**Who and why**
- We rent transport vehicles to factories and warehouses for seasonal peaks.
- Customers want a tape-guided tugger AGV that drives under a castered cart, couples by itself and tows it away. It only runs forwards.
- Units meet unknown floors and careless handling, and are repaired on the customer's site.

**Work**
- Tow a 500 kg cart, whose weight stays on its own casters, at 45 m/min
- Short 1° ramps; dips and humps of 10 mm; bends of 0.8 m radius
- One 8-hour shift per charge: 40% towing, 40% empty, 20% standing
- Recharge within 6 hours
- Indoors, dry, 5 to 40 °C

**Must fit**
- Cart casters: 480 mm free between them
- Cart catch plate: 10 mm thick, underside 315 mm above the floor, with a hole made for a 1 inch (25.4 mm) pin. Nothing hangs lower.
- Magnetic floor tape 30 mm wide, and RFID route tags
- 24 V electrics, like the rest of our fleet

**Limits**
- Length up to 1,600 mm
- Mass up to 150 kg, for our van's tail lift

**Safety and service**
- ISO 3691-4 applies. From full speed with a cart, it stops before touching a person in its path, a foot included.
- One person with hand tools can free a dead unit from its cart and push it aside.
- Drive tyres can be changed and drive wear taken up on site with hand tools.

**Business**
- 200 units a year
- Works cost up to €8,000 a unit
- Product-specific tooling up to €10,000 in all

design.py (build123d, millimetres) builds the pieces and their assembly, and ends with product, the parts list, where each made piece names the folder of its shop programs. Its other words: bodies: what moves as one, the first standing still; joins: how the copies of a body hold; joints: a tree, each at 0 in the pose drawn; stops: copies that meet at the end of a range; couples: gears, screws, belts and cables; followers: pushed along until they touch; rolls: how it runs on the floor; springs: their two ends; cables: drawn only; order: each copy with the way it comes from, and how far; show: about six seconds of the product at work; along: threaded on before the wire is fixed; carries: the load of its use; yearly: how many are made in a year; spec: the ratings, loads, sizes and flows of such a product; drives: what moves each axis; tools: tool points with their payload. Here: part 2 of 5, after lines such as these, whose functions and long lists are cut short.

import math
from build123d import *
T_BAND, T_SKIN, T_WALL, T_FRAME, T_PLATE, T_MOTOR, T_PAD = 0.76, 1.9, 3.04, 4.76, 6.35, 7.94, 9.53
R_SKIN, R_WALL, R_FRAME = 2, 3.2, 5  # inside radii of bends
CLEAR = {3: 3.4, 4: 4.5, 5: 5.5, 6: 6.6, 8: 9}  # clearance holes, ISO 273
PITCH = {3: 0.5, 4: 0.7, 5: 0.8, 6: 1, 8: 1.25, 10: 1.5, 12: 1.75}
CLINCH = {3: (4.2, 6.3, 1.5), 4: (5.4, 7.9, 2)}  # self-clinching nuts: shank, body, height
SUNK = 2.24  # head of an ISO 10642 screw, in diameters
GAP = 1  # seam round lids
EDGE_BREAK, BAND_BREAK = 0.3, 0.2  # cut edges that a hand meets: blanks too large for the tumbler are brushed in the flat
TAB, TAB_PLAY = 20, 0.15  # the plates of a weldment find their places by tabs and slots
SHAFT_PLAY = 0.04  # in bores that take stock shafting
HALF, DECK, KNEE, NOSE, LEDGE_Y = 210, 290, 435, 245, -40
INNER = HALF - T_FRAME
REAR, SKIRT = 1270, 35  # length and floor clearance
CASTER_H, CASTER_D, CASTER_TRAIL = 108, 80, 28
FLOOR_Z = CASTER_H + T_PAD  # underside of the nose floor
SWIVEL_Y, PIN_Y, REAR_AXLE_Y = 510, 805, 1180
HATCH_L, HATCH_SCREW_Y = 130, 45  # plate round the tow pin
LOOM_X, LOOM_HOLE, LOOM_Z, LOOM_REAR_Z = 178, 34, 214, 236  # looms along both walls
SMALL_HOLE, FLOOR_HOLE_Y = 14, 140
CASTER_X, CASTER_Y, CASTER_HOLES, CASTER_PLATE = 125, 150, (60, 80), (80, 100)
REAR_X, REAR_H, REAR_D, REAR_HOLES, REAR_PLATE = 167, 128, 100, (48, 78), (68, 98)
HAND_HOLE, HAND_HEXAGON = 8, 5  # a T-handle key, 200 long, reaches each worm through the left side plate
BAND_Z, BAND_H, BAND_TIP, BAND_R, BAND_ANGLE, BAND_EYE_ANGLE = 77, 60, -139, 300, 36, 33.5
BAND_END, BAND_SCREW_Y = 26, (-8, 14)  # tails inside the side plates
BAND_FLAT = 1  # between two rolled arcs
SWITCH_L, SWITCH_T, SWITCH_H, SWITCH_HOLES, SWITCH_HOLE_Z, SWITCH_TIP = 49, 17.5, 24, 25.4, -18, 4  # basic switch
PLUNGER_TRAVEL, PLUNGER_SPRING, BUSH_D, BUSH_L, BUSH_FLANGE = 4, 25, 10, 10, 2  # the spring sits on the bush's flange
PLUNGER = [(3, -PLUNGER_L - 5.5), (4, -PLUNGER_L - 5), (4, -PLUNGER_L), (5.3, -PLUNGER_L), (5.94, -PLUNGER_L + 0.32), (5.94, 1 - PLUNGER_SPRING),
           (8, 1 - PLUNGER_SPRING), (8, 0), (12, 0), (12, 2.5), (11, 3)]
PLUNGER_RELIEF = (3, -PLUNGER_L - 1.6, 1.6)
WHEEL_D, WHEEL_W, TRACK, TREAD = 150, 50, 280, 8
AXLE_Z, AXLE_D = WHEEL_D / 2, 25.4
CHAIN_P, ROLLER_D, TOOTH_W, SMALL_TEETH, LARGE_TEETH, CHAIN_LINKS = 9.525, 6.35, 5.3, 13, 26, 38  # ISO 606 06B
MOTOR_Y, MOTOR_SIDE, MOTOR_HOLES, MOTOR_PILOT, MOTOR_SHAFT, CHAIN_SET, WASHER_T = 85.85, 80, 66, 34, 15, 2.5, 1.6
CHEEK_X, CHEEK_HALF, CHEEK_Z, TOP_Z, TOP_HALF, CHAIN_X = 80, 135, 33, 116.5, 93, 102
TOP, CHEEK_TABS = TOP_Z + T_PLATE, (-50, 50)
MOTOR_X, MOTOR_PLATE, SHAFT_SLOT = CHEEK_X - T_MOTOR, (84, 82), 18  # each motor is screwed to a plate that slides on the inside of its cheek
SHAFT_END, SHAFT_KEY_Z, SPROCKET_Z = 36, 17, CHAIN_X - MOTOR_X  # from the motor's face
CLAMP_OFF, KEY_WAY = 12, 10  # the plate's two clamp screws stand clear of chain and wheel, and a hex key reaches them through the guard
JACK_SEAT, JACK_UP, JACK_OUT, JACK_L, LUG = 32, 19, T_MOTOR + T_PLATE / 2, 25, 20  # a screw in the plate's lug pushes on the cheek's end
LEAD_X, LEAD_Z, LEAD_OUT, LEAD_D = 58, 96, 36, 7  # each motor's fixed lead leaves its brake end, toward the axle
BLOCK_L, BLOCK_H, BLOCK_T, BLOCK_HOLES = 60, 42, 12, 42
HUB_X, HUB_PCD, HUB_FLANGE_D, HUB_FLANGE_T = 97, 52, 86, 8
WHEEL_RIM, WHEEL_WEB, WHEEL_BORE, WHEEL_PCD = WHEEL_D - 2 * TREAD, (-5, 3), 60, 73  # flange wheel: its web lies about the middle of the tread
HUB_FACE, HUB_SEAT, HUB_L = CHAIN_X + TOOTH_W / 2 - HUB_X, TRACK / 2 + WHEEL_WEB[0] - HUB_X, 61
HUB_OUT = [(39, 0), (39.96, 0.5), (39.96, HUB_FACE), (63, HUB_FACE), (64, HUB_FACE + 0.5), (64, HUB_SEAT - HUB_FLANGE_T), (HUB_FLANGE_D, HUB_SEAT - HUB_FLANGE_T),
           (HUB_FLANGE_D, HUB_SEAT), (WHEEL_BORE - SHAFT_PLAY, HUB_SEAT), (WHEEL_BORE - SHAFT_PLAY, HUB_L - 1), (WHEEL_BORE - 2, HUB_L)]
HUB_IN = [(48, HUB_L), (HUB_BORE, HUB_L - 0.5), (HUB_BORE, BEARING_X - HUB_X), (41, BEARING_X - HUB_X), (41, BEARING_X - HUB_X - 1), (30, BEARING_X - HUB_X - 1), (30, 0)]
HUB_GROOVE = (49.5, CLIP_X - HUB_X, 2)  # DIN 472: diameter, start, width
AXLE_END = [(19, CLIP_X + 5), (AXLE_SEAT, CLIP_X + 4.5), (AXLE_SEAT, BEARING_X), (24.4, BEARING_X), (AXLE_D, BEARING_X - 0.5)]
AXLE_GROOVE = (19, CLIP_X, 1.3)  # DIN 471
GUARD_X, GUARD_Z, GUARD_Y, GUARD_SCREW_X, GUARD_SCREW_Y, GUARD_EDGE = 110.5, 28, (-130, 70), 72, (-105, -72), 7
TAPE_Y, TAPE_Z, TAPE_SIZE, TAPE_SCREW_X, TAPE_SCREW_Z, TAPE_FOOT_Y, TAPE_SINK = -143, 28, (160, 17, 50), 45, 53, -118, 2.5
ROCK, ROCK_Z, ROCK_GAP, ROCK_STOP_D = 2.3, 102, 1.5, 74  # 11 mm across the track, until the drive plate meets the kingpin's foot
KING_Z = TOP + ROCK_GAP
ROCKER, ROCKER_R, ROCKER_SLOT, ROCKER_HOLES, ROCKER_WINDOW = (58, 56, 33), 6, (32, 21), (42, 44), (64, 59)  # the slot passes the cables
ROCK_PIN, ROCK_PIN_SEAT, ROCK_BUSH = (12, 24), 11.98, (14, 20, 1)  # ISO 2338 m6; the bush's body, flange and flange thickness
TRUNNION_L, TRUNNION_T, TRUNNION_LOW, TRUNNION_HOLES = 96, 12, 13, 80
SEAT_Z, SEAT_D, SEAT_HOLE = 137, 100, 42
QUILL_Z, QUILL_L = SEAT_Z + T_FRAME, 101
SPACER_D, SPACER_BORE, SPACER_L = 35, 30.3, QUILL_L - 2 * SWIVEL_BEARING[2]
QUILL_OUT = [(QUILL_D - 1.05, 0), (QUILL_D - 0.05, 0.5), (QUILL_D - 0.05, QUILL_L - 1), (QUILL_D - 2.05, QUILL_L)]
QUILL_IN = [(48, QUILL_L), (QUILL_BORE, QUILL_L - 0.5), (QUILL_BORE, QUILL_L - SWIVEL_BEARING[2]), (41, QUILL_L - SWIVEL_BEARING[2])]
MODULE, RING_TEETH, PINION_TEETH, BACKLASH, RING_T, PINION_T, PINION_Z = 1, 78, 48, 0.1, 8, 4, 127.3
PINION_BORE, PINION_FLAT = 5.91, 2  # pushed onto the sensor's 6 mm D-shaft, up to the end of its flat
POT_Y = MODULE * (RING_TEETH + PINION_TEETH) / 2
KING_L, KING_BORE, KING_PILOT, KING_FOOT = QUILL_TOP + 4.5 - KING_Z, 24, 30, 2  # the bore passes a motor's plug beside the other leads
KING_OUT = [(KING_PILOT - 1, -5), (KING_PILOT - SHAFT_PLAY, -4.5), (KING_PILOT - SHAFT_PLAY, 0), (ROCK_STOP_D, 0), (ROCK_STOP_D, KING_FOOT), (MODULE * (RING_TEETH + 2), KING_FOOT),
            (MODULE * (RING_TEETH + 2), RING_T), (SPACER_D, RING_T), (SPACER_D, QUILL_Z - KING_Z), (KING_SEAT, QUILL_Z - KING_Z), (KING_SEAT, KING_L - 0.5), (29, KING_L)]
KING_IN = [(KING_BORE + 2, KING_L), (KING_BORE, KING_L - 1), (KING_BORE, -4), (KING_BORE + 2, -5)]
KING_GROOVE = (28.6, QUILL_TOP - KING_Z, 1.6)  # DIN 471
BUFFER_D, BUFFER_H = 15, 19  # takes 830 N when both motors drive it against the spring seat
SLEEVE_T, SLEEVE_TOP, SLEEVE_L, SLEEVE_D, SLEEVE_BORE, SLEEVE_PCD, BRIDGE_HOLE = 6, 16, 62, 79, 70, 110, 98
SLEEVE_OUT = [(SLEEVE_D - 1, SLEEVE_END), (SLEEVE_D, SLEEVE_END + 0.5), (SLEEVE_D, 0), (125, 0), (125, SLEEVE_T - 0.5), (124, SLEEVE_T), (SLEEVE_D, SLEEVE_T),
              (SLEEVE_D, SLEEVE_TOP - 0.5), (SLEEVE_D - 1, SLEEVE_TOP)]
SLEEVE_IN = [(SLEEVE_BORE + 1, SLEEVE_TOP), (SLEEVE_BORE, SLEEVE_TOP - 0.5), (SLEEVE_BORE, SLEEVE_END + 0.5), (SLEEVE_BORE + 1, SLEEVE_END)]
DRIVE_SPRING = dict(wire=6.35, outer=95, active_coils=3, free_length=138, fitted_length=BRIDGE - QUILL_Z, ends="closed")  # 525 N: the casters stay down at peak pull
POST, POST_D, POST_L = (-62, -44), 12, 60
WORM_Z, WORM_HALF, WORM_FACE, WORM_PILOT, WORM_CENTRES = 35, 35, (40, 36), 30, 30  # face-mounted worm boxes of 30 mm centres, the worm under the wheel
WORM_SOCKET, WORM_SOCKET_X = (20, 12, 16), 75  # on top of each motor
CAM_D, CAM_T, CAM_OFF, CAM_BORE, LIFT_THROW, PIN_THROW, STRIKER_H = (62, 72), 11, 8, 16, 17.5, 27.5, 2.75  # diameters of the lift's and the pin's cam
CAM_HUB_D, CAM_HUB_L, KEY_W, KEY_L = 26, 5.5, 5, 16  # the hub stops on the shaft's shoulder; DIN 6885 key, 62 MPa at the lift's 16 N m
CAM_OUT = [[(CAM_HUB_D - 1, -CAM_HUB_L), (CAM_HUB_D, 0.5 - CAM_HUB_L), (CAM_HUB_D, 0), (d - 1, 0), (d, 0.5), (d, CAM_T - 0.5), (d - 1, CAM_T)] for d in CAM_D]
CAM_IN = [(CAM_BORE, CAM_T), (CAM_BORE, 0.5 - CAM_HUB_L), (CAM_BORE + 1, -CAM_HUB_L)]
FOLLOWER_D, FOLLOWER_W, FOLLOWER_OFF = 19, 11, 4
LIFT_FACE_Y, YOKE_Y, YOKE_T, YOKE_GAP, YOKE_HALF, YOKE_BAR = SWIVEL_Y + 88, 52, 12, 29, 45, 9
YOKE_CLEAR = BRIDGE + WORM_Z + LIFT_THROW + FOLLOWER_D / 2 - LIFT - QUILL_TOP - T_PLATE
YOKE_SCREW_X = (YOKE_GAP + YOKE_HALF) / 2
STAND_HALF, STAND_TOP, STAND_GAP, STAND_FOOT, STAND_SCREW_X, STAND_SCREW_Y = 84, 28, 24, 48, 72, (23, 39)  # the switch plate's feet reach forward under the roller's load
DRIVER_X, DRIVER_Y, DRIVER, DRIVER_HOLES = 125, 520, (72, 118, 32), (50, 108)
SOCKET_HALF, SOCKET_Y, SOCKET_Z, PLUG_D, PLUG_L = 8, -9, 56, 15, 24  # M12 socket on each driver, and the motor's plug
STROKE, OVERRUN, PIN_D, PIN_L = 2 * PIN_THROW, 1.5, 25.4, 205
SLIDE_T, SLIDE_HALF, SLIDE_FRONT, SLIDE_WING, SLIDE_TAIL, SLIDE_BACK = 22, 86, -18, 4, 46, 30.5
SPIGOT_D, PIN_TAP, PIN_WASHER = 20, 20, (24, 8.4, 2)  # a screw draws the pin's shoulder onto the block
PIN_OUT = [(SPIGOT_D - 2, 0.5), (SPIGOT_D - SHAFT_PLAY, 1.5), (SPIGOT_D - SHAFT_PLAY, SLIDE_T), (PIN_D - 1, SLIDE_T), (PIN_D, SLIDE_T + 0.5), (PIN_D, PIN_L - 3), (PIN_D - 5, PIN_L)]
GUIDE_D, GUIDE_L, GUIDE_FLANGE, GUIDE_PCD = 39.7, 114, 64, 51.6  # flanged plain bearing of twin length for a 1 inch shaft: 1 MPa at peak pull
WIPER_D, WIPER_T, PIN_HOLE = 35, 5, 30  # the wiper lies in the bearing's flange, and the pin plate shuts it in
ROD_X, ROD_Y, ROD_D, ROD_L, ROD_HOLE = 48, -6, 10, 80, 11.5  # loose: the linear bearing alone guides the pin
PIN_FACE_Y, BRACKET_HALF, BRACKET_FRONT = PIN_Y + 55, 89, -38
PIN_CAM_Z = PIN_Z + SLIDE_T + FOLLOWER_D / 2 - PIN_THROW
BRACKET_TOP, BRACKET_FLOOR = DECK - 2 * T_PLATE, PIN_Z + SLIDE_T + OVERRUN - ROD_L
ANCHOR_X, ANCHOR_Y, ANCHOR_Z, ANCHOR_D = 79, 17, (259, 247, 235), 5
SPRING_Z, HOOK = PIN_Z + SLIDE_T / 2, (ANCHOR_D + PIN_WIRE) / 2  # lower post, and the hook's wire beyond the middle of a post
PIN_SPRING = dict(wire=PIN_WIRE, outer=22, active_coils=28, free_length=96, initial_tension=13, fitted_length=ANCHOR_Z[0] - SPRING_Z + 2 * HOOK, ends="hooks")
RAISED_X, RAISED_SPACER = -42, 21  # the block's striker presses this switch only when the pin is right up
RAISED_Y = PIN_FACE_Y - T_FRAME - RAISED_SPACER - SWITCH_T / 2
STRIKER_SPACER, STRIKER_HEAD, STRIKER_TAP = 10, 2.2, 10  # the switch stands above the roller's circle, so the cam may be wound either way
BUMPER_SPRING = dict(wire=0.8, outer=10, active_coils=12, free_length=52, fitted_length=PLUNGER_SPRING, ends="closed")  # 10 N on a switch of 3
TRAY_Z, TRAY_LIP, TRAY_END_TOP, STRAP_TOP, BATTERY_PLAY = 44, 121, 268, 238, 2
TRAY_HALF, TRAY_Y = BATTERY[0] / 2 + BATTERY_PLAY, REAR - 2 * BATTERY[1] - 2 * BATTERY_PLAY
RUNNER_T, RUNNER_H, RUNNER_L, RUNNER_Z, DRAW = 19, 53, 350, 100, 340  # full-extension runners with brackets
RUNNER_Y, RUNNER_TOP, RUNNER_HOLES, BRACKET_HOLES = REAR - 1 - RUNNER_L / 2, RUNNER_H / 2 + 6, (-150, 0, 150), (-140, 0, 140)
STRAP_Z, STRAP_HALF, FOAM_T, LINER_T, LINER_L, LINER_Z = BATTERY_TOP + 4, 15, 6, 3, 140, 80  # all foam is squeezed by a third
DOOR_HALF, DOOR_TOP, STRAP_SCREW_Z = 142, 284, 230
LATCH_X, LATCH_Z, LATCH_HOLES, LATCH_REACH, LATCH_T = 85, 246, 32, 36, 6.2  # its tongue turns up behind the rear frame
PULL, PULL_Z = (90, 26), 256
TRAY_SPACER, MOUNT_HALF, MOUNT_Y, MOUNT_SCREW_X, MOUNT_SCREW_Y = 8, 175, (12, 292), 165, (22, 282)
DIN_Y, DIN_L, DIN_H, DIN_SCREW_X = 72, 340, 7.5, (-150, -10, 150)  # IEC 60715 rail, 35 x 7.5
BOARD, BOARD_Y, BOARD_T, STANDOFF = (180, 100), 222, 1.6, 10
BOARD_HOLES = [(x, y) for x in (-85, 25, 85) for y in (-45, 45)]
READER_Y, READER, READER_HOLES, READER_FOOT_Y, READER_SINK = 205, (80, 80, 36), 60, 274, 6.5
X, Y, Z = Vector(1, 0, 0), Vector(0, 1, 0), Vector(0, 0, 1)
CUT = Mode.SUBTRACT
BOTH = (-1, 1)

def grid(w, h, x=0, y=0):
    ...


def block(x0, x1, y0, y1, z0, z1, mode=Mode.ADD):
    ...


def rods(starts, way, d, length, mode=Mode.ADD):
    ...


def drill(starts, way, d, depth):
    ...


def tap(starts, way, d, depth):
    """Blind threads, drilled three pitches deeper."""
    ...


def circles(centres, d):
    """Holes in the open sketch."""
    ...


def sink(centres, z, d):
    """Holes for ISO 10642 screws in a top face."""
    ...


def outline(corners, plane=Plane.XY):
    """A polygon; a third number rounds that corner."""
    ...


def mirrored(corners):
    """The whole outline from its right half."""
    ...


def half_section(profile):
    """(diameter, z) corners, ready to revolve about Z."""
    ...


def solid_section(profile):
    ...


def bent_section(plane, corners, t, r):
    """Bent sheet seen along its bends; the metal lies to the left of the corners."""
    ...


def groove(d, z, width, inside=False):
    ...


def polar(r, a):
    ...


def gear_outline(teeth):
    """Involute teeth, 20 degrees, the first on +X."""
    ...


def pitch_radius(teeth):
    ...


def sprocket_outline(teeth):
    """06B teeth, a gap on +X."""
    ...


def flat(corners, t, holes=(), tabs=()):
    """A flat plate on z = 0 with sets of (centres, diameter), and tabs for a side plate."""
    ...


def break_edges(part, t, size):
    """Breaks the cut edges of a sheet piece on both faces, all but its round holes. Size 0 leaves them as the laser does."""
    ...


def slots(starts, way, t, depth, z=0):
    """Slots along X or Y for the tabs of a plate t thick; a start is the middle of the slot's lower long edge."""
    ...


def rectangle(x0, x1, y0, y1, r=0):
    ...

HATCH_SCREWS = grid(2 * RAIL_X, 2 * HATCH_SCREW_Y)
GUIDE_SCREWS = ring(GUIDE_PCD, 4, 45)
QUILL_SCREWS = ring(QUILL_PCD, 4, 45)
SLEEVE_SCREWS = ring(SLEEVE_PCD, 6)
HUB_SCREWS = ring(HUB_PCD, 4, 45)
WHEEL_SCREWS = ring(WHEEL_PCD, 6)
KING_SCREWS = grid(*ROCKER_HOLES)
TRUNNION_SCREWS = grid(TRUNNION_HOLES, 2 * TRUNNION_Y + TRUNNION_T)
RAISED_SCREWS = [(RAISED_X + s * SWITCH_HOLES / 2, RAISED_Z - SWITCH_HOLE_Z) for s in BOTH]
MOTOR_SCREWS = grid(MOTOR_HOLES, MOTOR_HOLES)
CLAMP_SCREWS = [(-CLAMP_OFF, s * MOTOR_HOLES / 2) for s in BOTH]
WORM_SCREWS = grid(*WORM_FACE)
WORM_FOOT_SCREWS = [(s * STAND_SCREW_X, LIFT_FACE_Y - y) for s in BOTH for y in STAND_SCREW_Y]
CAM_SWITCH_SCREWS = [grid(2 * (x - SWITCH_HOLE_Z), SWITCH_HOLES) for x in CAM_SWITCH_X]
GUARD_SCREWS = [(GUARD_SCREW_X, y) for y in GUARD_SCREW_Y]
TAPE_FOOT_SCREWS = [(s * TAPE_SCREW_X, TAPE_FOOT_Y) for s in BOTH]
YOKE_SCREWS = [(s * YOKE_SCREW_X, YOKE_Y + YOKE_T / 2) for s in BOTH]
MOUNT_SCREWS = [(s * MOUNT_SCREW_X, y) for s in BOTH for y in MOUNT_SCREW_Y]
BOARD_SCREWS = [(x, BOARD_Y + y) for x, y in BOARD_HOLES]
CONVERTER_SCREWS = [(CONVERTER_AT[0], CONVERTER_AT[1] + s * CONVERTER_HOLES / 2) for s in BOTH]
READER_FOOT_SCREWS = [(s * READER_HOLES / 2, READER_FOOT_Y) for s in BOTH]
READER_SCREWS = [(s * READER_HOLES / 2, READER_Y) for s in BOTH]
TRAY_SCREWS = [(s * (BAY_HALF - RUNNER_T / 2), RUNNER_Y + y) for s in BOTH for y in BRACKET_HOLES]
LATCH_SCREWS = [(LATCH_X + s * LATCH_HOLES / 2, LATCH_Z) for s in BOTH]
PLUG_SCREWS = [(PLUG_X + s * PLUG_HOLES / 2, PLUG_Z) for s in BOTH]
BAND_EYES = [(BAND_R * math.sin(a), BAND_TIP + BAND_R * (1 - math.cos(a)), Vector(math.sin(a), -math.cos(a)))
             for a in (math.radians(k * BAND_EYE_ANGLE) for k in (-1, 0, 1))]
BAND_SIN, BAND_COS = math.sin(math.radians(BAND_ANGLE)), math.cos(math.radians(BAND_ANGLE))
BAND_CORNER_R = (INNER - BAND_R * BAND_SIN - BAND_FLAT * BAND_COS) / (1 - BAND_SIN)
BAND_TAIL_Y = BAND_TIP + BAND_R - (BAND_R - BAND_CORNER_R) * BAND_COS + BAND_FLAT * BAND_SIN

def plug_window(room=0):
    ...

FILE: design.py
def make_bumper_band(edge=BAND_BREAK):
    """Spring strip, rolled to three arcs."""
    with BuildPart() as part:
        with BuildSketch():
            with BuildLine():
                for inset in (0, T_BAND):
                    x, y = (BAND_R - inset) * BAND_SIN, BAND_TIP + BAND_R - (BAND_R - inset) * BAND_COS
                    ThreePointArc((-x, y), (0, BAND_TIP + inset), (x, y))
                    for s in BOTH:
                        corner = (s * (x + BAND_FLAT * BAND_COS), y + BAND_FLAT * BAND_SIN)
                        Line((s * x, y), corner)
                        RadiusArc(corner, (s * (INNER - inset), BAND_TAIL_Y), -s * (BAND_CORNER_R - inset))
                        Line((s * (INNER - inset), BAND_TAIL_Y), (s * (INNER - inset), BAND_END))
                for s in BOTH:
                    Line((s * INNER, BAND_END), (s * (INNER - T_BAND), BAND_END))
            make_face()
        extrude(amount=BAND_H / 2, both=True)
        break_edges(part, T_BAND, edge)
        drill([(-HALF, y, 0) for y in BAND_SCREW_Y], X, CLEAR[5], 2 * HALF)
        for x, y, out in BAND_EYES:
            drill([Vector(x, y) + out], -out, CLEAR[4], 3)
    return part.part


def make_band_clamp():
    return flat(rectangle(BAND_SCREW_Y[0] - 10, BAND_SCREW_Y[1] + 10, -25, 25, 3), T_PLATE, [([(y, 0) for y in BAND_SCREW_Y], 5)])


def make_plunger():  # M4 at its front end
    with BuildPart() as part:
        revolve(solid_section(PLUNGER), Axis.Z)
        groove(*PLUNGER_RELIEF)
    return part.part


def make_spring(spring, eyes=()):
    with BuildPart() as part:
        with BuildSketch():
            Circle(spring["outer"] / 2)
            Circle(spring["outer"] / 2 - spring["wire"], mode=CUT)
        extrude(amount=spring["fitted_length"])
        for z in eyes:  # a post passes through each hook
            drill([(0, -spring["outer"], z)], Y, ANCHOR_D + 4.4, 2 * spring["outer"])
    return part.part


def make_bumper_spring():
    return make_spring(BUMPER_SPRING)


def make_drive_spring():
    return make_spring(DRIVE_SPRING)


def make_pin_spring():
    return make_spring(PIN_SPRING, (HOOK, PIN_SPRING["fitted_length"] - HOOK))


# ================================================================ drive unit
def make_drive_plate():  # the rocker block rises through its window
    with BuildPart() as part:
        with BuildSketch():
            RectangleRounded(2 * TOP_HALF, 2 * CHEEK_HALF, 5)
            RectangleRounded(*ROCKER_WINDOW, ROCKER_R, mode=CUT)
            circles([(s * x, s * y) for s in BOTH for x, y in GUARD_SCREWS] + TAPE_FOOT_SCREWS, 4)
            circles([(0, -POT_Y)], 6)
        extrude(amount=T_PLATE)
        slots([(x, y) for x in (CHEEK_X, -CHEEK_X - T_PLATE) for y in CHEEK_TABS], Y, T_PLATE, T_PLATE)
        sink(TRUNNION_SCREWS, T_PLATE, 6)
    return part.part


def make_rocker_block():  # drawn upside down: the kingpin stands on z = 0
    w, length, h = ROCKER
    with BuildPart() as part:
        with BuildSketch():
            RectangleRounded(w, length, ROCKER_R)
            circles([(0, 0)], KING_PILOT)
            circles(KING_SCREWS, CLEAR[6])
        extrude(amount=h)
        chamfer(part.edges().filter_by(GeomType.CIRCLE).group_by(Axis.Z)[0].sort_by(SortBy.RADIUS)[-1], 0.4)
        block(-w, w, -ROCKER_SLOT[0] / 2, ROCKER_SLOT[0] / 2, h - ROCKER_SLOT[1], h, CUT)
        drill([(0, -length / 2, KING_Z - ROCK_Z)], Y, ROCK_PIN_SEAT, length)
    return part.part


def trunnion_outline():
    return mirrored([(TRUNNION_L / 2, -TRUNNION_LOW, 4), (TRUNNION_L / 2, TOP_Z - ROCK_Z)])


def make_trunnion_block():  # about the pivot
    with BuildPart() as part:
        extrude(outline(trunnion_outline()), TRUNNION_T, dir=Z)
        drill([(0, 0)], Z, ROCK_BUSH[0], TRUNNION_T)
        chamfer(part.edges().filter_by(GeomType.CIRCLE).filter_by(lambda e: e.is_closed), 0.4)
        tap([(s * TRUNNION_HOLES / 2, TOP_Z - ROCK_Z, TRUNNION_T / 2) for s in BOTH], -Y, 6, 12)
    return part.part


def make_cheek():  # about the axle; the motor plate slides along its slots to set the chain
    end = -MOTOR_Y - JACK_SEAT
    with BuildPart() as part:
        with BuildSketch():
            add(outline([(end, CHEEK_Z - AXLE_Z, 6), (CHEEK_HALF, CHEEK_Z - AXLE_Z, 25), (CHEEK_HALF, TOP_Z - AXLE_Z), (end, TOP_Z - AXLE_Z)]))
            with Locations(*[(y, TOP_Z - AXLE_Z) for y in CHEEK_TABS]):
                Rectangle(TAB, 2 * T_PLATE)
            circles([(0, 0)], AXLE_D + 0.6)
            circles([(s * BLOCK_HOLES / 2, 0) for s in BOTH], CLEAR[6])
            circles([(MOTOR_Y, 0)], 46)
            SlotCenterPoint((end, 0), (CHAIN_SET - MOTOR_Y, 0), SHAFT_SLOT, mode=CUT)
            with Locations(*[(x - MOTOR_Y, y) for x, y in CLAMP_SCREWS]):
                SlotCenterToCenter(2 * CHAIN_SET, CLEAR[6], mode=CUT)
        extrude(amount=T_PLATE)
    return part.part


def make_motor_plate():  # on the motor's face, the axle toward +X; the jack's lug is welded into its notch
    w, h = (size / 2 for size in MOTOR_PLATE)
    with BuildPart() as part:
        with BuildSketch():
            add(outline(rectangle(-w - T_PLATE, w, -h, h, 3)))
            with Locations((-w - T_PLATE, JACK_UP)):
                Rectangle(2 * T_PLATE, LUG + 2 * TAB_PLAY, mode=CUT)
            circles([(0, 0)], MOTOR_PILOT + 0.3)
            circles(CLAMP_SCREWS, 6)
        extrude(amount=T_MOTOR)
        sink(MOTOR_SCREWS, T_MOTOR, 5)
    return part.part


def make_jack_lug():
    return flat([(-LUG / 2, 0), (LUG / 2, 0), (LUG / 2, LUG, 3), (-LUG / 2, LUG, 3)], T_PLATE, [([(0, JACK_OUT)], 5)])


def make_axle_block():
    with BuildPart() as part:
        with BuildSketch():
            RectangleRounded(BLOCK_L, BLOCK_H, 4)
            circles([(0, 0)], AXLE_D + SHAFT_PLAY)
        extrude(amount=BLOCK_T)
        chamfer(part.edges().filter_by(GeomType.CIRCLE).filter_by(lambda e: e.radius > AXLE_D / 2), 0.4)
        drill([(s * BLOCK_HOLES / 2, 0) for s in BOTH], Z, 6, BLOCK_T)
        drill([(0, 0, BLOCK_T / 2)], -Y, 6, BLOCK_H)
    return part.part


def make_axle():
    with BuildPart() as part:
        revolve(solid_section([(d, -z) for d, z in AXLE_END] + AXLE_END[::-1]), Axis.Z)
        d, z, width = AXLE_GROOVE
        groove(d, z, width)
        groove(d, -z - width, width)
    return part.part


def make_wheel_hub():
    with BuildPart() as part:
        revolve(half_section(HUB_OUT + HUB_IN), Axis.Z)
        groove(*HUB_GROOVE, inside=True)
        drill([(x, y, HUB_SEAT) for x, y in WHEEL_SCREWS], -Z, 6, HUB_FLANGE_T)
        tap([(x, y, HUB_FACE) for x, y in HUB_SCREWS], Z, 5, 9)
    return part.part


def make_chain_guard():
    with BuildPart() as part:
        extrude(bent_section(Plane.XZ.offset(-GUARD_Y[0]), [(GUARD_SCREW_X - 9, 0), (GUARD_X, 0), (GUARD_X, GUARD_Z - TOP)], T_SKIN, R_SKIN), GUARD_Y[1] - GUARD_Y[0], dir=Y)
        with BuildSketch(Plane.YZ.offset(GUARD_X)):
            SlotCenterPoint((0, -TOP), (0, AXLE_Z - TOP), 68)
            with Locations(*[(x - MOTOR_Y, AXLE_Z - TOP + y) for x, y in CLAMP_SCREWS]):
                SlotCenterToCenter(2 * CHAIN_SET, KEY_WAY)
        extrude(amount=T_SKIN, mode=CUT)
        extrude(outline(rectangle(0, TOP_HALF - 1, GUARD_SCREW_Y[1] + GUARD_EDGE, 2 * GUARD_Y[1], 3)), T_SKIN, dir=Z, mode=CUT)  # clears the sensor's pinion when the bogie rocks
        drill(GUARD_SCREWS, Z, CLEAR[4], T_SKIN)
    return part.part


def make_tape_bracket():  # aluminium, so that it leaves the tape's field alone
    with BuildPart() as part:
        back = TAPE_Y + T_WALL
        extrude(bent_section(Plane.YZ, [(back, TAPE_Z + 10 - TOP), (back, 0), (TAPE_FOOT_Y + 10, 0)], T_WALL, T_WALL + 1), TAPE_SCREW_X + 13, both=True)
        drill(TAPE_FOOT_SCREWS, Z, CLEAR[4], T_WALL)
        drill([(s * TAPE_SCREW_X, TAPE_Y, TAPE_SCREW_Z - TOP) for s in BOTH], Y, CLINCH[4][0], T_WALL)
    return part.part


# ================================================================ swivel, suspension and lift
def make_kingpin():  # hollow for the cables; its flange drives the angle sensor
    with BuildPart() as part:
        revolve(half_section([(min(d, ROCK_STOP_D), z) for d, z in KING_OUT[:4] + KING_OUT[6:]] + KING_IN), Axis.Z)
        extrude(gear_outline(RING_TEETH).moved(Pos(0, 0, KING_FOOT)), RING_T - KING_FOOT, dir=Z)
        drill([(0, 0)], Z, KING_BORE, RING_T)
        groove(*KING_GROOVE)
        drill(KING_SCREWS, Z, 6, RING_T)
    return part.part


def make_bearing_spacer():  # between the inner rings, which shoulder and circlip then hold
    with BuildPart() as part:
        revolve(half_section([(SPACER_D, 0), (SPACER_D, SPACER_L), (SPACER_BORE + 1, SPACER_L), (SPACER_BORE, SPACER_L - 0.5), (SPACER_BORE, 0.5), (SPACER_BORE + 1, 0)]), Axis.Z)
    return part.part


def make_quill():
    with BuildPart() as part:
        revolve(half_section(QUILL_OUT + QUILL_IN + [(d, QUILL_L - z) for d, z in QUILL_IN[::-1]]), Axis.Z)
        tap(QUILL_SCREWS, Z, 5, 11)
        tap([(x, y, QUILL_L) for x, y in QUILL_SCREWS], -Z, 5, 11)
    return part.part


def make_sleeve():
    with BuildPart() as part:
        revolve(half_section(SLEEVE_OUT + SLEEVE_IN), Axis.Z)
        sink(SLEEVE_SCREWS, SLEEVE_T, 5)
    return part.part


def make_spring_seat():  # its rear half carries the angle sensor and stops the swivel
    with BuildPart() as part:
        with BuildSketch():
            Circle(POT_Y + 15)
            with Locations((0, BUFFER_D / 2)):
                Rectangle(4 * POT_Y, 2 * POT_Y, align=(Align.CENTER, Align.MAX), mode=CUT)
            Circle(SEAT_D / 2)
            circles([(0, 0)], SEAT_HOLE)
            circles(QUILL_SCREWS, CLEAR[5])
            circles([(0, POT_Y)], 10.2)
        extrude(amount=T_FRAME)
    return part.part


def make_sensor_pinion():
    with BuildPart() as part:
        extrude(gear_outline(PINION_TEETH), PINION_T, dir=Z)
        with BuildSketch():
            Circle(PINION_BORE / 2)
            with Locations((PINION_FLAT, 0)):
                Rectangle(PINION_BORE, PINION_BORE, align=(Align.MIN, Align.CENTER), mode=CUT)
        extrude(amount=PINION_T, mode=CUT)
    return part.part


def make_lift_flange():
    back, (x, y) = YOKE_Y + YOKE_T, POST
    corners = [(YOKE_HALF, -36, 14), (YOKE_HALF, back, 2), (YOKE_GAP, back), (YOKE_GAP, YOKE_Y - 2, 3), (-YOKE_GAP, YOKE_Y - 2, 3), (-YOKE_GAP, back),
               (-YOKE_HALF, back, 2), (-YOKE_HALF, -5, 15), (x - 14, y + 12, 12), (x - 14, y - 14, 12), (x + 16, y - 14, 12), (-24, -36, 15)]
    with BuildPart() as part:
        with BuildSketch():
            add(outline(corners))
            circles([(0, 0)], SEAT_HOLE)
            circles(QUILL_SCREWS + YOKE_SCREWS, CLEAR[5])
            with Locations(POST):  # a radial slot: the post keeps the quill from turning and can't bind it
                SlotCenterToCenter(1.5, POST_D + 0.4, rotation=math.degrees(math.atan2(y, x)), mode=CUT)
        extrude(amount=T_PLATE)
    return part.part


def yoke_outline():
    return mirrored([(YOKE_GAP, YOKE_CLEAR, 3.5), (YOKE_GAP, 0), (YOKE_HALF, 0), (YOKE_HALF, YOKE_CLEAR + YOKE_BAR, 5)])


def make_lift_yoke():  # the cam's roller runs under its bar
    with BuildPart() as part:
        extrude(outline(yoke_outline()), YOKE_T, dir=Z)
        drill([(s * YOKE_SCREW_X, 0, YOKE_T / 2) for s in BOTH], Y, 5, YOKE_CLEAR + YOKE_BAR)
    return part.part


def make_cam(k, throw):
    with BuildPart() as part:
        revolve(half_section(CAM_OUT[k] + CAM_IN), Axis.Z)
        block(0, CAM_BORE / 2 + 2.3, -KEY_W / 2, KEY_W / 2, -CAM_HUB_L, CAM_T, CUT)  # DIN 6885 keyway
        drill([(0, throw)], Z, 8, CAM_T)
        drill([(0, 0, CAM_T / 2)], X, 6, CAM_D[k])
        tap([(-CAM_D[k] / 2, 0, CAM_T / 2)], X, 5, 10)
    return part.part


def make_lift_cam():
    return make_cam(0, -LIFT_THROW)


def make_pin_cam():  # larger, for the pin's longer throw
    return make_cam(1, PIN_THROW)


def make_switch_plate():  # stands on the bridge and carries the lift motor by its face, with both switches
    gap = mirrored([(STAND_GAP, LIFT_FACE_Y), (STAND_GAP, LIFT_FACE_Y - STAND_FOOT / 2), (STAND_GAP + 30, LIFT_FACE_Y - STAND_FOOT)])  # clears cam and sleeve
    with BuildPart() as part:
        extrude(bent_section(Plane.YZ, [(LIFT_FACE_Y - STAND_FOOT, 0), (LIFT_FACE_Y, 0), (LIFT_FACE_Y, WORM_Z + STAND_TOP)], T_FRAME, R_FRAME), STAND_HALF, both=True)
        extrude(outline(gap), R_FRAME + T_FRAME + 0.5, dir=Z, mode=CUT)
        drill(WORM_FOOT_SCREWS, Z, CLEAR[6], T_FRAME)
        for centres, d in (([(0, 0)], WORM_PILOT + 0.3), (WORM_SCREWS, CLEAR[5]), (CAM_SWITCH_SCREWS[0], 4)):
            drill([(x, LIFT_FACE_Y, WORM_Z + z) for x, z in centres], -Y, d, T_FRAME)
    return part.part


# ================================================================ tow pin
def make_pin_plate(edge=EDGE_BREAK):
    with BuildPart() as part:
        with BuildSketch():
            RectangleRounded(2 * (INNER - GAP), HATCH_L - 2 * GAP, 2)
            circles([(0, 0)], PIN_HOLE)
        extrude(amount=T_PLATE)
        break_edges(part, T_PLATE, edge)
        sink(HATCH_SCREWS, T_PLATE, 6)
        sink(GUIDE_SCREWS, T_PLATE, 4)
    return part.part


def make_pin_bracket():
    back, low = PIN_FACE_Y - PIN_Y, BRACKET_FLOOR - T_FRAME
    with BuildPart() as part:
        extrude(bent_section(Plane.YZ, [(ROD_Y - 14, low), (back, low), (back, BRACKET_TOP), (BRACKET_FRONT, BRACKET_TOP)], T_FRAME, R_FRAME), BRACKET_HALF, both=True)
        for centres, d in (([(0, 0)], GUIDE_D + 0.3), (GUIDE_SCREWS, 4), ([(s * ROD_X, ROD_Y) for s in BOTH], 18)):
            drill([(x, y, BRACKET_TOP) for x, y in centres], -Z, d, T_FRAME)
        drill([(s * ROD_X, ROD_Y, low) for s in BOTH], Z, 8, T_FRAME)
        drill([(0, 0, low)], Z, PIN_WASHER[0] + 4, T_FRAME)
        drill([(x, back, z) for x, z in RAISED_SCREWS], -Y, 4, T_FRAME)
        for centres, d in (([(0, 0)], WORM_PILOT + 0.3), (WORM_SCREWS, CLEAR[5]), (CAM_SWITCH_SCREWS[1], 4)):
            drill([(x, back, PIN_CAM_Z + z) for x, z in centres], -Y, d, T_FRAME)
        drill([(s * ANCHOR_X, back, z) for s in BOTH for z in ANCHOR_Z], -Y, 5, T_FRAME)
    return part.part


def make_tow_pin():
    with BuildPart() as part:
        revolve(solid_section(PIN_OUT), Axis.Z)
        tap([(0, 0, PIN_OUT[0][1])], Z, 8, PIN_TAP)
    return part.part


def pin_block_outline():
    return mirrored([(SLIDE_HALF, SLIDE_FRONT, 4), (SLIDE_HALF, SLIDE_WING, 3), (SLIDE_TAIL, SLIDE_WING, 7), (SLIDE_TAIL, SLIDE_BACK, 2)])


def make_pin_block():  # the roller presses on its tail, which carries the striker for a switch
    with BuildPart() as part:
        extrude(outline(pin_block_outline()), SLIDE_T, dir=Z)
        drill([(0, 0)], Z, SPIGOT_D, SLIDE_T)
        drill([(s * ROD_X, ROD_Y) for s in BOTH], Z, ROD_HOLE, SLIDE_T)
        chamfer(part.edges().filter_by(GeomType.CIRCLE).filter_by(lambda e: e.is_closed), 0.4)
        tap([(s * ANCHOR_X, SLIDE_WING, SLIDE_T / 2) for s in BOTH], -Y, 5, 8)
        tap([(RAISED_X, RAISED_Y - PIN_Y, SLIDE_T)], -Z, 4, STRIKER_TAP)
    return part.part


# ================================================================ battery tray and controls
def make_battery_tray():  # its lips are screwed to the runners' brackets
    lip, w = RUNNER_Z + RUNNER_TOP - TRAY_Z, TRAY_HALF + T_SKIN
    with BuildPart() as part:
        extrude(bent_section(Plane.XZ, [(-TRAY_LIP, lip), (-w, lip), (-w, 0), (w, 0), (w, lip), (TRAY_LIP, lip)], T_SKIN, R_SKIN), REAR - TRAY_Y, dir=Y)
        drill([(x, y - TRAY_Y, lip) for x, y in TRAY_SCREWS], Z, CLEAR[4], T_SKIN)
    return part.part


def make_tray_end():
    w = TRAY_HALF + T_SKIN
    with BuildPart() as part:
        add(flat(rectangle(-w, w, TRAY_Z - 2, TRAY_END_TOP, 4), T_SKIN, [([(0, STRAP_SCREW_Z)], CLEAR[4]), (PLUG_SCREWS, CLEAR[3])]))
        extrude(plug_window(), T_SKIN, dir=Z, mode=CUT)
    return part.part


def make_battery_door(edge=EDGE_BREAK):
    with BuildPart() as part:
        with BuildSketch():
            add(outline(rectangle(-DOOR_HALF, DOOR_HALF, SKIRT, DOOR_TOP, 6)))
            with Locations((0, PULL_Z)):
                RectangleRounded(*PULL, 4, mode=CUT)
            circles([(LATCH_X, LATCH_Z)], 13)
            circles([(0, STRAP_SCREW_Z), *LATCH_SCREWS], CLEAR[4])
        extrude(amount=T_SKIN)
        break_edges(part, T_SKIN, edge)
    return part.part


def make_battery_strap():
    length, high = REAR - TRAY_Y, STRAP_TOP - STRAP_Z
    with BuildPart() as part:
        extrude(bent_section(Plane.YZ, [(0, high), (0, 0), (length, 0), (length, high)], T_SKIN, R_SKIN), STRAP_HALF, both=True)
        drill([(0, 0, STRAP_SCREW_Z - STRAP_Z)], Y, CLINCH[4][0], length)
    return part.part


def make_electrical_plate():
    return flat(rectangle(-MOUNT_HALF, MOUNT_HALF, *MOUNT_Y, 5), T_SKIN,
                [(MOUNT_SCREWS, CLEAR[4]), (BOARD_SCREWS, CLINCH[3][0]), ([(x, DIN_Y) for x in DIN_SCREW_X] + CONVERTER_SCREWS, CLINCH[4][0]),
                 ([(0, FLOOR_HOLE_Y)], LOOM_HOLE + 8)])


def make_reader_bracket():
    low, back = SKIRT + READER[2], READER_Y + READER[1] / 2 + 10
    with BuildPart() as part:
        extrude(bent_section(Plane.YZ, [(READER_Y - 25, low), (back, low), (back, FLOOR_Z - T_WALL), (READER_FOOT_Y + 10, FLOOR_Z - T_WALL)], T_WALL, T_WALL + 1),
                READER[0] / 2, both=True)
        drill([(x, y, low) for x, y in READER_SCREWS], Z, CLINCH[4][0], T_WALL)
        drill([(x, y, FLOOR_Z) for x, y in READER_FOOT_SCREWS], -Z, CLEAR[4], T_WALL)
    return part.part


def make_steering_board():
    return flat(rectangle(-BOARD[0] / 2, BOARD[0] / 2, -BOARD[1] / 2, BOARD[1] / 2), BOARD_T, [(BOARD_HOLES, 3.2)])


# ================================================================ standard parts
def hexagon(across_flats, z, height, mode=Mode.ADD):
    with BuildSketch(Plane.XY.offset(z)) as sketch:
        RegularPolygon(across_flats / 2, 6, major_radius=False)
    extrude(sketch.sketch, height, mode=mode)


def turned(profile, bore=0):
    with BuildPart() as part:
        revolve(half_section([(bore, profile[0][1]), *profile, (bore, profile[-1][1])]), Axis.Z)
    return part.part


def tube(d, bore, z0, z1):
    return turned([(d, z0), (d, z1)], bore)


def make_screw(name):
    """ISO 4762 cap, ISO 7380 button and ISO 10642 countersunk screws and ISO 4026 set screws, by their names."""
    standard, size = name.split()
    d, length = map(int, size[1:].split("x"))
    cap, cap_key, key = {3: (5.5, 2.5, 2), 4: (7, 3, 2.5), 5: (8.5, 4, 3), 6: (10, 5, 4), 8: (13, 6, 5)}[d]
    button = 10.5 if d == 6 else 1.9 * d
    head, key, depth = {"ISO4762": ([(d, 0), (cap, 0), (cap, 0.9 * d), (0.9 * cap, d)], cap_key, 0.55 * d),
                        "ISO7380": ([(d, 0), (button, 0), (button, 0.08 * d), (0.9 * button, 0.22 * d), (0.76 * d, 0.55 * d)], key, 0.3 * d),
                        "ISO10642": ([(d, -0.62 * d), (SUNK * d, 0)], key, 0.44 * d),
                        "ISO4026": ([(d, 0)], d / 2, 0.4 * d)}[standard]
    with BuildPart() as part:
        revolve(solid_section([(d - 1.2 * min(PITCH[d], 1), -length), (d, 0.6 * min(PITCH[d], 1) - length), *head]), Axis.Z)
        hexagon(key, head[-1][1], -depth, CUT)
    return part.part


def make_nut(d, across_flats, height):
    with BuildPart() as part:
        hexagon(across_flats, 0, height)
        drill([(0, 0)], Z, d, height)
    return part.part


def make_clinch_nut(d):
    shank, body, height = CLINCH[d]
    return turned([(shank, -0.9), (shank, 0), (body, 0), (body, height)], d)


def make_shoulder_screw(d, length, thread, thread_length, head):  # ISO 7379
    with BuildPart() as part:
        revolve(solid_section([(thread, -thread_length), (thread, 0), (d, 0), (d, length), (d + 6, length), (d + 6, length + head)]), Axis.Z)
        hexagon(d / 2, length + head, -4, CUT)
    return part.part


def make_bearing_inner(size):
    d, shoulder, w = size[0], size[0] + 0.32 * (size[1] - size[0]), size[2]
    with BuildPart() as part:
        revolve(half_section([(d + 0.8, 0), (shoulder, 0), (shoulder, w), (d + 0.8, w), (d, w - 0.4), (d, 0.4)]), Axis.Z)
    return part.part


def make_bearing_outer(size):
    d, w = size[1:]
    return turned([(d - 0.8, 0), (d, 0.4), (d, w - 0.4), (d - 0.8, w)], size[0] + 0.32 * (d - size[0]) + 0.6)


def make_circlip(outer, inner, t):
    with BuildPart() as part:
        with BuildSketch():
            Circle(outer / 2)
            Circle(inner / 2, mode=CUT)
            Rectangle(outer, inner / 6, align=(Align.MIN, Align.CENTER), mode=CUT)
        extrude(amount=t)
    return part.part


def make_dowel(d, length):  # ISO 2338
    return turned([(0.8 * d, 0), (d, 0.1 * d), (d, length - 0.1 * d), (0.8 * d, length)])


def make_flanged_bush(d, bore, length, flange, flange_t):
    return turned([(d, flange_t - length), (d, 0), (flange, 0), (flange, flange_t)], bore)


def make_fairlead():  # its bell mouth turns the cord
    with BuildPart() as part:
        revolve(outline([(1.5, -7), (BUSH_D / 2, -7), (BUSH_D / 2, 0), (8, 0), (8, 2, 1), (1.5, 2, 4)], Plane.XZ), Axis.Z)
    return part.part


def make_blanking_plug():
    return turned([(HAND_HOLE - 2, -T_FRAME - 3), (HAND_HOLE + 1, -T_FRAME - 0.6), (HAND_HOLE + 1, -T_FRAME), (HAND_HOLE, -T_FRAME), (HAND_HOLE, 0), (HAND_HOLE + 5, 0), (HAND_HOLE + 3, 1.5)])


def make_key(w, length):  # DIN 6885
    with BuildPart() as part:
        block(0, w, -w / 2, w / 2, 0, length)
    return part.part


def make_grommet(hole, t):
    return turned([(hole, -2), (hole + 2.4, -0.6), (hole + 2.4, 0), (hole, 0), (hole, t), (hole + 6, t), (hole + 6, t + 2)], hole - 6)


def make_eye_nut():
    with BuildPart() as part:
        with Locations(Location((0, 0, 12), (90, 0, 0))):
            Torus(5.5, 1.4)
        rods([(0, 0)], Z, 8.5, 7.5)
        drill([(0, 0)], Z, 4, 6)
    return part.part


def make_anchor(length):  # grooved spring post with an M5 stud
    with BuildPart() as part:
        revolve(solid_section([(5, -6), (5, 0), (9, 0), (9, length + 4.5)]), Axis.Z)
        groove(ANCHOR_D, length - 1.5, 3)
    return part.part


# ================================================================ bought units: running gear
def make_caster_plate():
    with BuildPart() as part:
        with BuildSketch(Plane.XY.offset(CASTER_H)):
            RectangleRounded(*CASTER_PLATE, 8)
            circles(grid(*CASTER_HOLES), CLEAR[8])
        extrude(amount=-3)
        rods([(0, 0, CASTER_H - 3)], -Z, 60, 9)
        drill([(0, 0, CASTER_H - 12)], Z, 14.1, 9)
    return part.part


def fork(top, trail, wheel_d, wheel_w):
    """Two legs and the axle of a caster."""
    for x in (-wheel_w / 2 - 3.1, wheel_w / 2 + 0.1):
        legs = [(-22, top), (trail - 13, wheel_d / 2 - 12, 10), (trail + 13, wheel_d / 2 - 12, 10), (24, top)]
        extrude(outline(legs, Plane.YZ.offset(x)), 3, dir=X)
    rods([(-wheel_w / 2 - 6, trail, wheel_d / 2)], X, 12, wheel_w + 12)


def make_caster_fork():
    with BuildPart() as part:
        rods([(0, 0, CASTER_H - 12.05)], -Z, 62, 4)
        rods([(0, 0, CASTER_H - 13)], Z, 14, 9.9)
        fork(CASTER_H - 15, CASTER_TRAIL, CASTER_D, 30)
    return part.part


def make_rear_fork():
    with BuildPart() as part:
        with BuildSketch(Plane.XY.offset(REAR_H)):
            RectangleRounded(*REAR_PLATE, 8)
            circles(grid(*REAR_HOLES), CLEAR[8])
        extrude(amount=-3)
        fork(REAR_H - 2, 0, REAR_D, 32)
    return part.part


def make_support_wheel(d, w):
    side = [(26, w / 2), (28, w / 2 - 6), (d - 24, w / 2 - 6), (d - 22, w / 2 - 1), (d - 6, w / 2 - 1), (d, w / 2 - 5)]
    return turned([(q, -z) for q, z in side] + side[::-1], 12.1)


def make_wheel_centre():
    near, far = WHEEL_WEB
    with BuildPart() as part:
        revolve(half_section([(WHEEL_BORE, near), (WHEEL_RIM - 12, near), (WHEEL_RIM - 10, -WHEEL_W / 2), (WHEEL_RIM, -WHEEL_W / 2), (WHEEL_RIM, WHEEL_W / 2),
                              (WHEEL_RIM - 10, WHEEL_W / 2), (WHEEL_RIM - 12, far), (WHEEL_BORE, far)]), Axis.Z)
        drill([(x, y, near) for x, y in WHEEL_SCREWS], Z, CLEAR[6], far - near)
    return part.part


def make_tyre():  # the wheel's crowned tread
    with BuildPart() as part:
        with BuildSketch(Plane.XZ):
            with BuildLine():
                shoulder = WHEEL_D / 2 - 1
                Polyline((shoulder, -WHEEL_W / 2), (WHEEL_RIM / 2, -WHEEL_W / 2), (WHEEL_RIM / 2, WHEEL_W / 2), (shoulder, WHEEL_W / 2))
                ThreePointArc((shoulder, WHEEL_W / 2), (WHEEL_D / 2, 0), (shoulder, -WHEEL_W / 2))
            make_face()
            fillet(vertices().group_by(Axis.X)[-1], 2)
        revolve(axis=Axis.Z)
    return part.part


def make_drive_motor():
    """Gearhead, motor with Hall sensors and brake; its face on z = 0."""
    with BuildPart() as part:
        with BuildSketch():
            RectangleRounded(MOTOR_SIDE, MOTOR_SIDE, 6)
        extrude(amount=-55)
        with BuildSketch(Plane.XY.offset(-55)):
            Rectangle(MOTOR_SIDE - 2, MOTOR_SIDE - 2)
            chamfer(vertices(), 11)
        extrude(amount=-62)
        rods([(0, 0, -117)], -Z, 66, 33)
        rods([(0, 0)], Z, MOTOR_PILOT, 4)
        rods([(LEAD_OUT - 16, LEAD_Z - AXLE_Z, -MOTOR_X - LEAD_X)], X, 12, 16)  # gland of its lead
        drill([(0, 0, 4)], -Z, MOTOR_SHAFT + 0.06, 34)
        drill(MOTOR_SCREWS, -Z, 5, 14)
    return part.part


def make_keyed_shaft(profile, key_z):
    d = profile[-2][0]
    with BuildPart() as part:
        revolve(solid_section(profile), Axis.Z)
        block(round(d) / 2 - 3, d, -KEY_W / 2, KEY_W / 2, key_z, key_z + KEY_L, CUT)
    return part.part


def make_motor_shaft():
    return make_keyed_shaft([(MOTOR_SHAFT, -29.9), (MOTOR_SHAFT, SHAFT_END - 0.4), (MOTOR_SHAFT - 0.8, SHAFT_END)], SHAFT_KEY_Z)


def make_worm_shaft():
    d, shoulder, end = CAM_BORE - 0.02, CAM_OFF - CAM_HUB_L, CAM_OFF + CAM_T
    return make_keyed_shaft([(20, -29.9), (20, shoulder), (d, shoulder), (d, end - 0.4), (d - 0.8, end)], end - KEY_L)


def make_motor_sprocket():
    with BuildPart() as part:
        extrude(sprocket_outline(SMALL_TEETH), TOOTH_W / 2, both=True)
        rods([(0, 0)], -Z, 28, 14)
        drill([(0, 0, -14)], Z, MOTOR_SHAFT + 0.02, 20)
        block(0, MOTOR_SHAFT / 2 + 2.3, -2.5, 2.5, -14, 6, CUT)
        drill([(0, 0, -10)], X, 5, 14)
    return part.part


def make_wheel_sprocket():
    with BuildPart() as part:
        extrude(sprocket_outline(LARGE_TEETH), TOOTH_W / 2, both=True)
        drill([(0, 0, -3)], Z, 40, 6)
        drill([(x, y, -3) for x, y in HUB_SCREWS], Z, CLEAR[5], 6)
    return part.part


def make_chain():
    """About the axle, with the motor toward -X."""
    large, small = pitch_radius(LARGE_TEETH), pitch_radius(SMALL_TEETH)
    wrap = math.pi / 2 + math.asin((large - small) / MOTOR_Y)
    on_large, on_small = wrap / (2 * math.pi) * LARGE_TEETH, (math.pi - wrap) / (2 * math.pi) * SMALL_TEETH
    start, end, half = Vector(polar(large, wrap)), Vector(polar(small, wrap)) - X * MOTOR_Y, CHAIN_LINKS // 2
    pins = [Vector(polar(large, 2 * math.pi * k / LARGE_TEETH)) if k <= on_large else
            Vector(polar(small, math.pi - 2 * math.pi * (half - k) / SMALL_TEETH)) - X * MOTOR_Y if half - k <= on_small else
            start + (end - start) * ((k - on_large) / (half - on_large - on_small)) for k in range(half + 1)]
    pins = [(p.X, p.Y) for p in pins] + [(p.X, -p.Y) for p in pins[-2:0:-1]]
    with BuildPart() as part:
        with BuildSketch():
            for reach, mode in ((4.1, Mode.ADD), (-4.1, CUT)):
                ways = [(Vector(b) - Vector(a)).normalized().cross(Z) for a, b in zip(pins[-1:] + pins, pins[1:] + pins[:1])]
                Polygon(*[Vector(p) + w * reach for p, w in zip(pins, ways)], align=None, mode=mode)
        extrude(amount=6.4, both=True)
        block(-200, 200, -60, 60, -2.86, 2.86, CUT)
        rods([(x, y, -2.86) for x, y in pins], Z, ROLLER_D, 5.72)
    return part.part


def make_worm_motor(depth, motor_d, motor_l):
    """Its output toward +Z; worm and motor lie along X, under the wheel."""
    low, (w, h, t) = -WORM_CENTRES - motor_d / 2, WORM_SOCKET
    with BuildPart() as part:
        extrude(outline(mirrored([(WORM_HALF, low, 6), (WORM_HALF, WORM_HALF, 20)])), depth, dir=-Z)
        rods([(WORM_HALF, -WORM_CENTRES, -depth / 2)], X, motor_d, motor_l)
        block(WORM_HALF + WORM_SOCKET_X - w, WORM_HALF + WORM_SOCKET_X, low + motor_d - 3, low + motor_d + h, (-depth - t) / 2, (t - depth) / 2)  # keyed socket
        rods([(-WORM_HALF, -WORM_CENTRES, -depth / 2)], -X, 12, 2)  # the worm's free end, for winding by hand
        with BuildSketch(Plane((-WORM_HALF - 2, -WORM_CENTRES, -depth / 2), z_dir=X)):
            RegularPolygon(HAND_HEXAGON / 2, 6, major_radius=False)
        extrude(amount=8, mode=CUT)
        rods([(0, 0)], Z, WORM_PILOT, 2)
        drill([(0, 0, 2)], -Z, 20.06, 32)
        drill(WORM_SCREWS, -Z, 5, 10)
    return part.part


def make_follower_stud():
    with BuildPart() as part:
        top = FOLLOWER_OFF + FOLLOWER_W
        revolve(solid_section([(8, -10), (8, 0), (13, 0), (13, FOLLOWER_OFF - 0.1), (10, FOLLOWER_OFF - 0.1), (10, top)]), Axis.Z)
        hexagon(4, top, -4, CUT)
    return part.part


def make_runner():
    """Fixed channel of a two-way runner, about the middle of its back; the middle member and the balls are inside it."""
    h, half = RUNNER_H / 2, RUNNER_L / 2
    with BuildPart() as part:
        side = [(0, h), (16, h), (16, 14), (14, 14), (14, 20), (2, 20)]
        extrude(outline(side + [(x, -z) for x, z in side[::-1]], Plane.XZ), half, both=True)
        for s in BOTH:  # out-stops
            block(2, 5.8, s * half, s * DRAW / 2, s * 8, s * 20)
        drill([(0, y, 0) for y in RUNNER_HOLES], X, CLEAR[5], 2)
    return part.part


def make_runner_bracket():
    """Its moving member, with the bracket that the tray lies on."""
    half, under = RUNNER_L / 2, RUNNER_TOP - 5
    with BuildPart() as part:
        extrude(outline([(6, -19.9), (13.9, -19.9), (13.9, -13.9), (RUNNER_T, -13.9), (RUNNER_T, RUNNER_TOP, 3), (2, RUNNER_TOP), (2, under), (17, under), (17, 13.9),
                         (13.9, 13.9), (13.9, 19.9), (6, 19.9)], Plane.XZ), half, both=True)
        for s in BOTH:
            block(2.2, 6, -s * half, -s * DRAW / 2, s * 8, s * 19)
        drill([(6, y, 0) for y in RUNNER_HOLES], X, 11, RUNNER_T)  # the channel's screws go in through these
        drill([(RUNNER_T / 2, y, under) for y in BRACKET_HOLES], Z, 4, 5)
    return part.part


def make_latch():
    """Case of a quarter-turn latch, on the door's inner face, with a stop for each end of the turn."""
    with BuildPart() as part:
        add(flat(rectangle(-22, 22, -12, 12, 3), LATCH_T, [([(0, 0)], 12.1), ([(s * LATCH_HOLES / 2, 0) for s in BOTH], 4)]))
        rods([(10, 10, LATCH_T), (-10, -10, LATCH_T)], Z, 4, 3)
    return part.part


def make_latch_tongue():
    with BuildPart() as part:
        with BuildSketch(Plane.XY.offset(T_PLATE)):
            SlotCenterPoint((0, (LATCH_REACH - 8) / 2), (0, 0), 16)
        extrude(amount=3)
        rods([(0, 0, T_PLATE)], -Z, 12, T_PLATE + T_SKIN)
        block(-4, 4, -4, 4, -T_SKIN - 7, -T_SKIN)  # for an 8 mm square key
    return part.part


def make_wiper():  # its lip grips the pin
    with BuildPart() as part:
        revolve(half_section([(PIN_D + 1.6, 0), (WIPER_D, 0), (WIPER_D, WIPER_T), (PIN_D + 4, WIPER_T), (PIN_D + 2, 6), (PIN_D - 0.6, 6), (PIN_D - 0.6, 5.4), (PIN_D + 1.6, 3.5)]), Axis.Z)
    return part.part


def make_linear_bearing():
    with BuildPart() as part:
        revolve(half_section([(PIN_D + SHAFT_PLAY, 0), (GUIDE_FLANGE, 0), (GUIDE_FLANGE, -T_PLATE), (GUIDE_D, -T_PLATE), (GUIDE_D, -GUIDE_L), (PIN_D + SHAFT_PLAY, -GUIDE_L)]), Axis.Z)
        drill(GUIDE_SCREWS, -Z, CLEAR[4], T_PLATE)
        drill([(0, 0)], -Z, WIPER_D - 0.4, WIPER_T)
    return part.part


# ================================================================ bought units: electrics
def make_switch():
    with BuildPart() as part:
        block(-SWITCH_L / 2, SWITCH_L / 2, -SWITCH_T / 2, SWITCH_T / 2, -SWITCH_H, 0)
        chamfer(part.edges().filter_by(Axis.Y).group_by(Axis.Z)[-1], 4)
        drill([(0, 0)], -Z, 6.1, 10)
        holes = [(s * SWITCH_HOLES / 2, -SWITCH_T / 2, SWITCH_HOLE_Z) for s in BOTH]
        drill(holes, Y, 4.3, SWITCH_T)
        drill(holes, Y, 7.6, 2)
    return part.part


def make_angle_sensor_shaft():
    with BuildPart() as part:
        rods([(0, 0)], Z, 6, QUILL_Z + 16 - PINION_Z)
        block(PINION_FLAT, 3, -3, 3, 0, PINION_T, CUT)
    return part.part


def make_driver():
    w, length, h = DRIVER
    with BuildPart() as part:
        block(-w / 2, w / 2, -length / 2, length / 2, 0, 3)
        block(-w / 2, w / 2, 11 - length / 2, length / 2 - 11, 3, h)
        block(-16, 16, 6 - length / 2, 11 - length / 2, 11, 25)  # keyed sockets: supply and control
        block(-SOCKET_HALF, SOCKET_HALF, SOCKET_Y - 11, SOCKET_Y + 11, h, SOCKET_Z + 10)  # keyed socket: motor, Hall sensors and brake
        drill([(-SOCKET_HALF, SOCKET_Y, SOCKET_Z)], X, 12, 2 * SOCKET_HALF)
        for k in range(5):
            block(-w / 2, w / 2, 10 + 7 * k, 14 + 7 * k, h - 6, h, CUT)
        drill(grid(*DRIVER_HOLES), Z, CLEAR[4], 3)
    return part.part


def make_tape_sensor():
    w, t, h = TAPE_SIZE
    with BuildPart() as part:
        block(-w / 2, w / 2, -t, 0, 0, h)
        drill([(s * TAPE_SCREW_X, 0, TAPE_SCREW_Z - TAPE_Z) for s in BOTH], -Y, CLEAR[4], t)
        drill([(s * TAPE_SCREW_X, -t, TAPE_SCREW_Z - TAPE_Z) for s in BOTH], Y, 8, TAPE_SINK)
    return part.part


def make_tag_reader():
    with BuildPart() as part:
        with BuildSketch():
            RectangleRounded(*READER[:2], 8)
            circles([(s * READER_HOLES / 2, 0) for s in BOTH], CLEAR[4])
        extrude(amount=READER[2])
        drill([(s * READER_HOLES / 2, 0) for s in BOTH], Z, 8, READER_SINK)
    return part.part
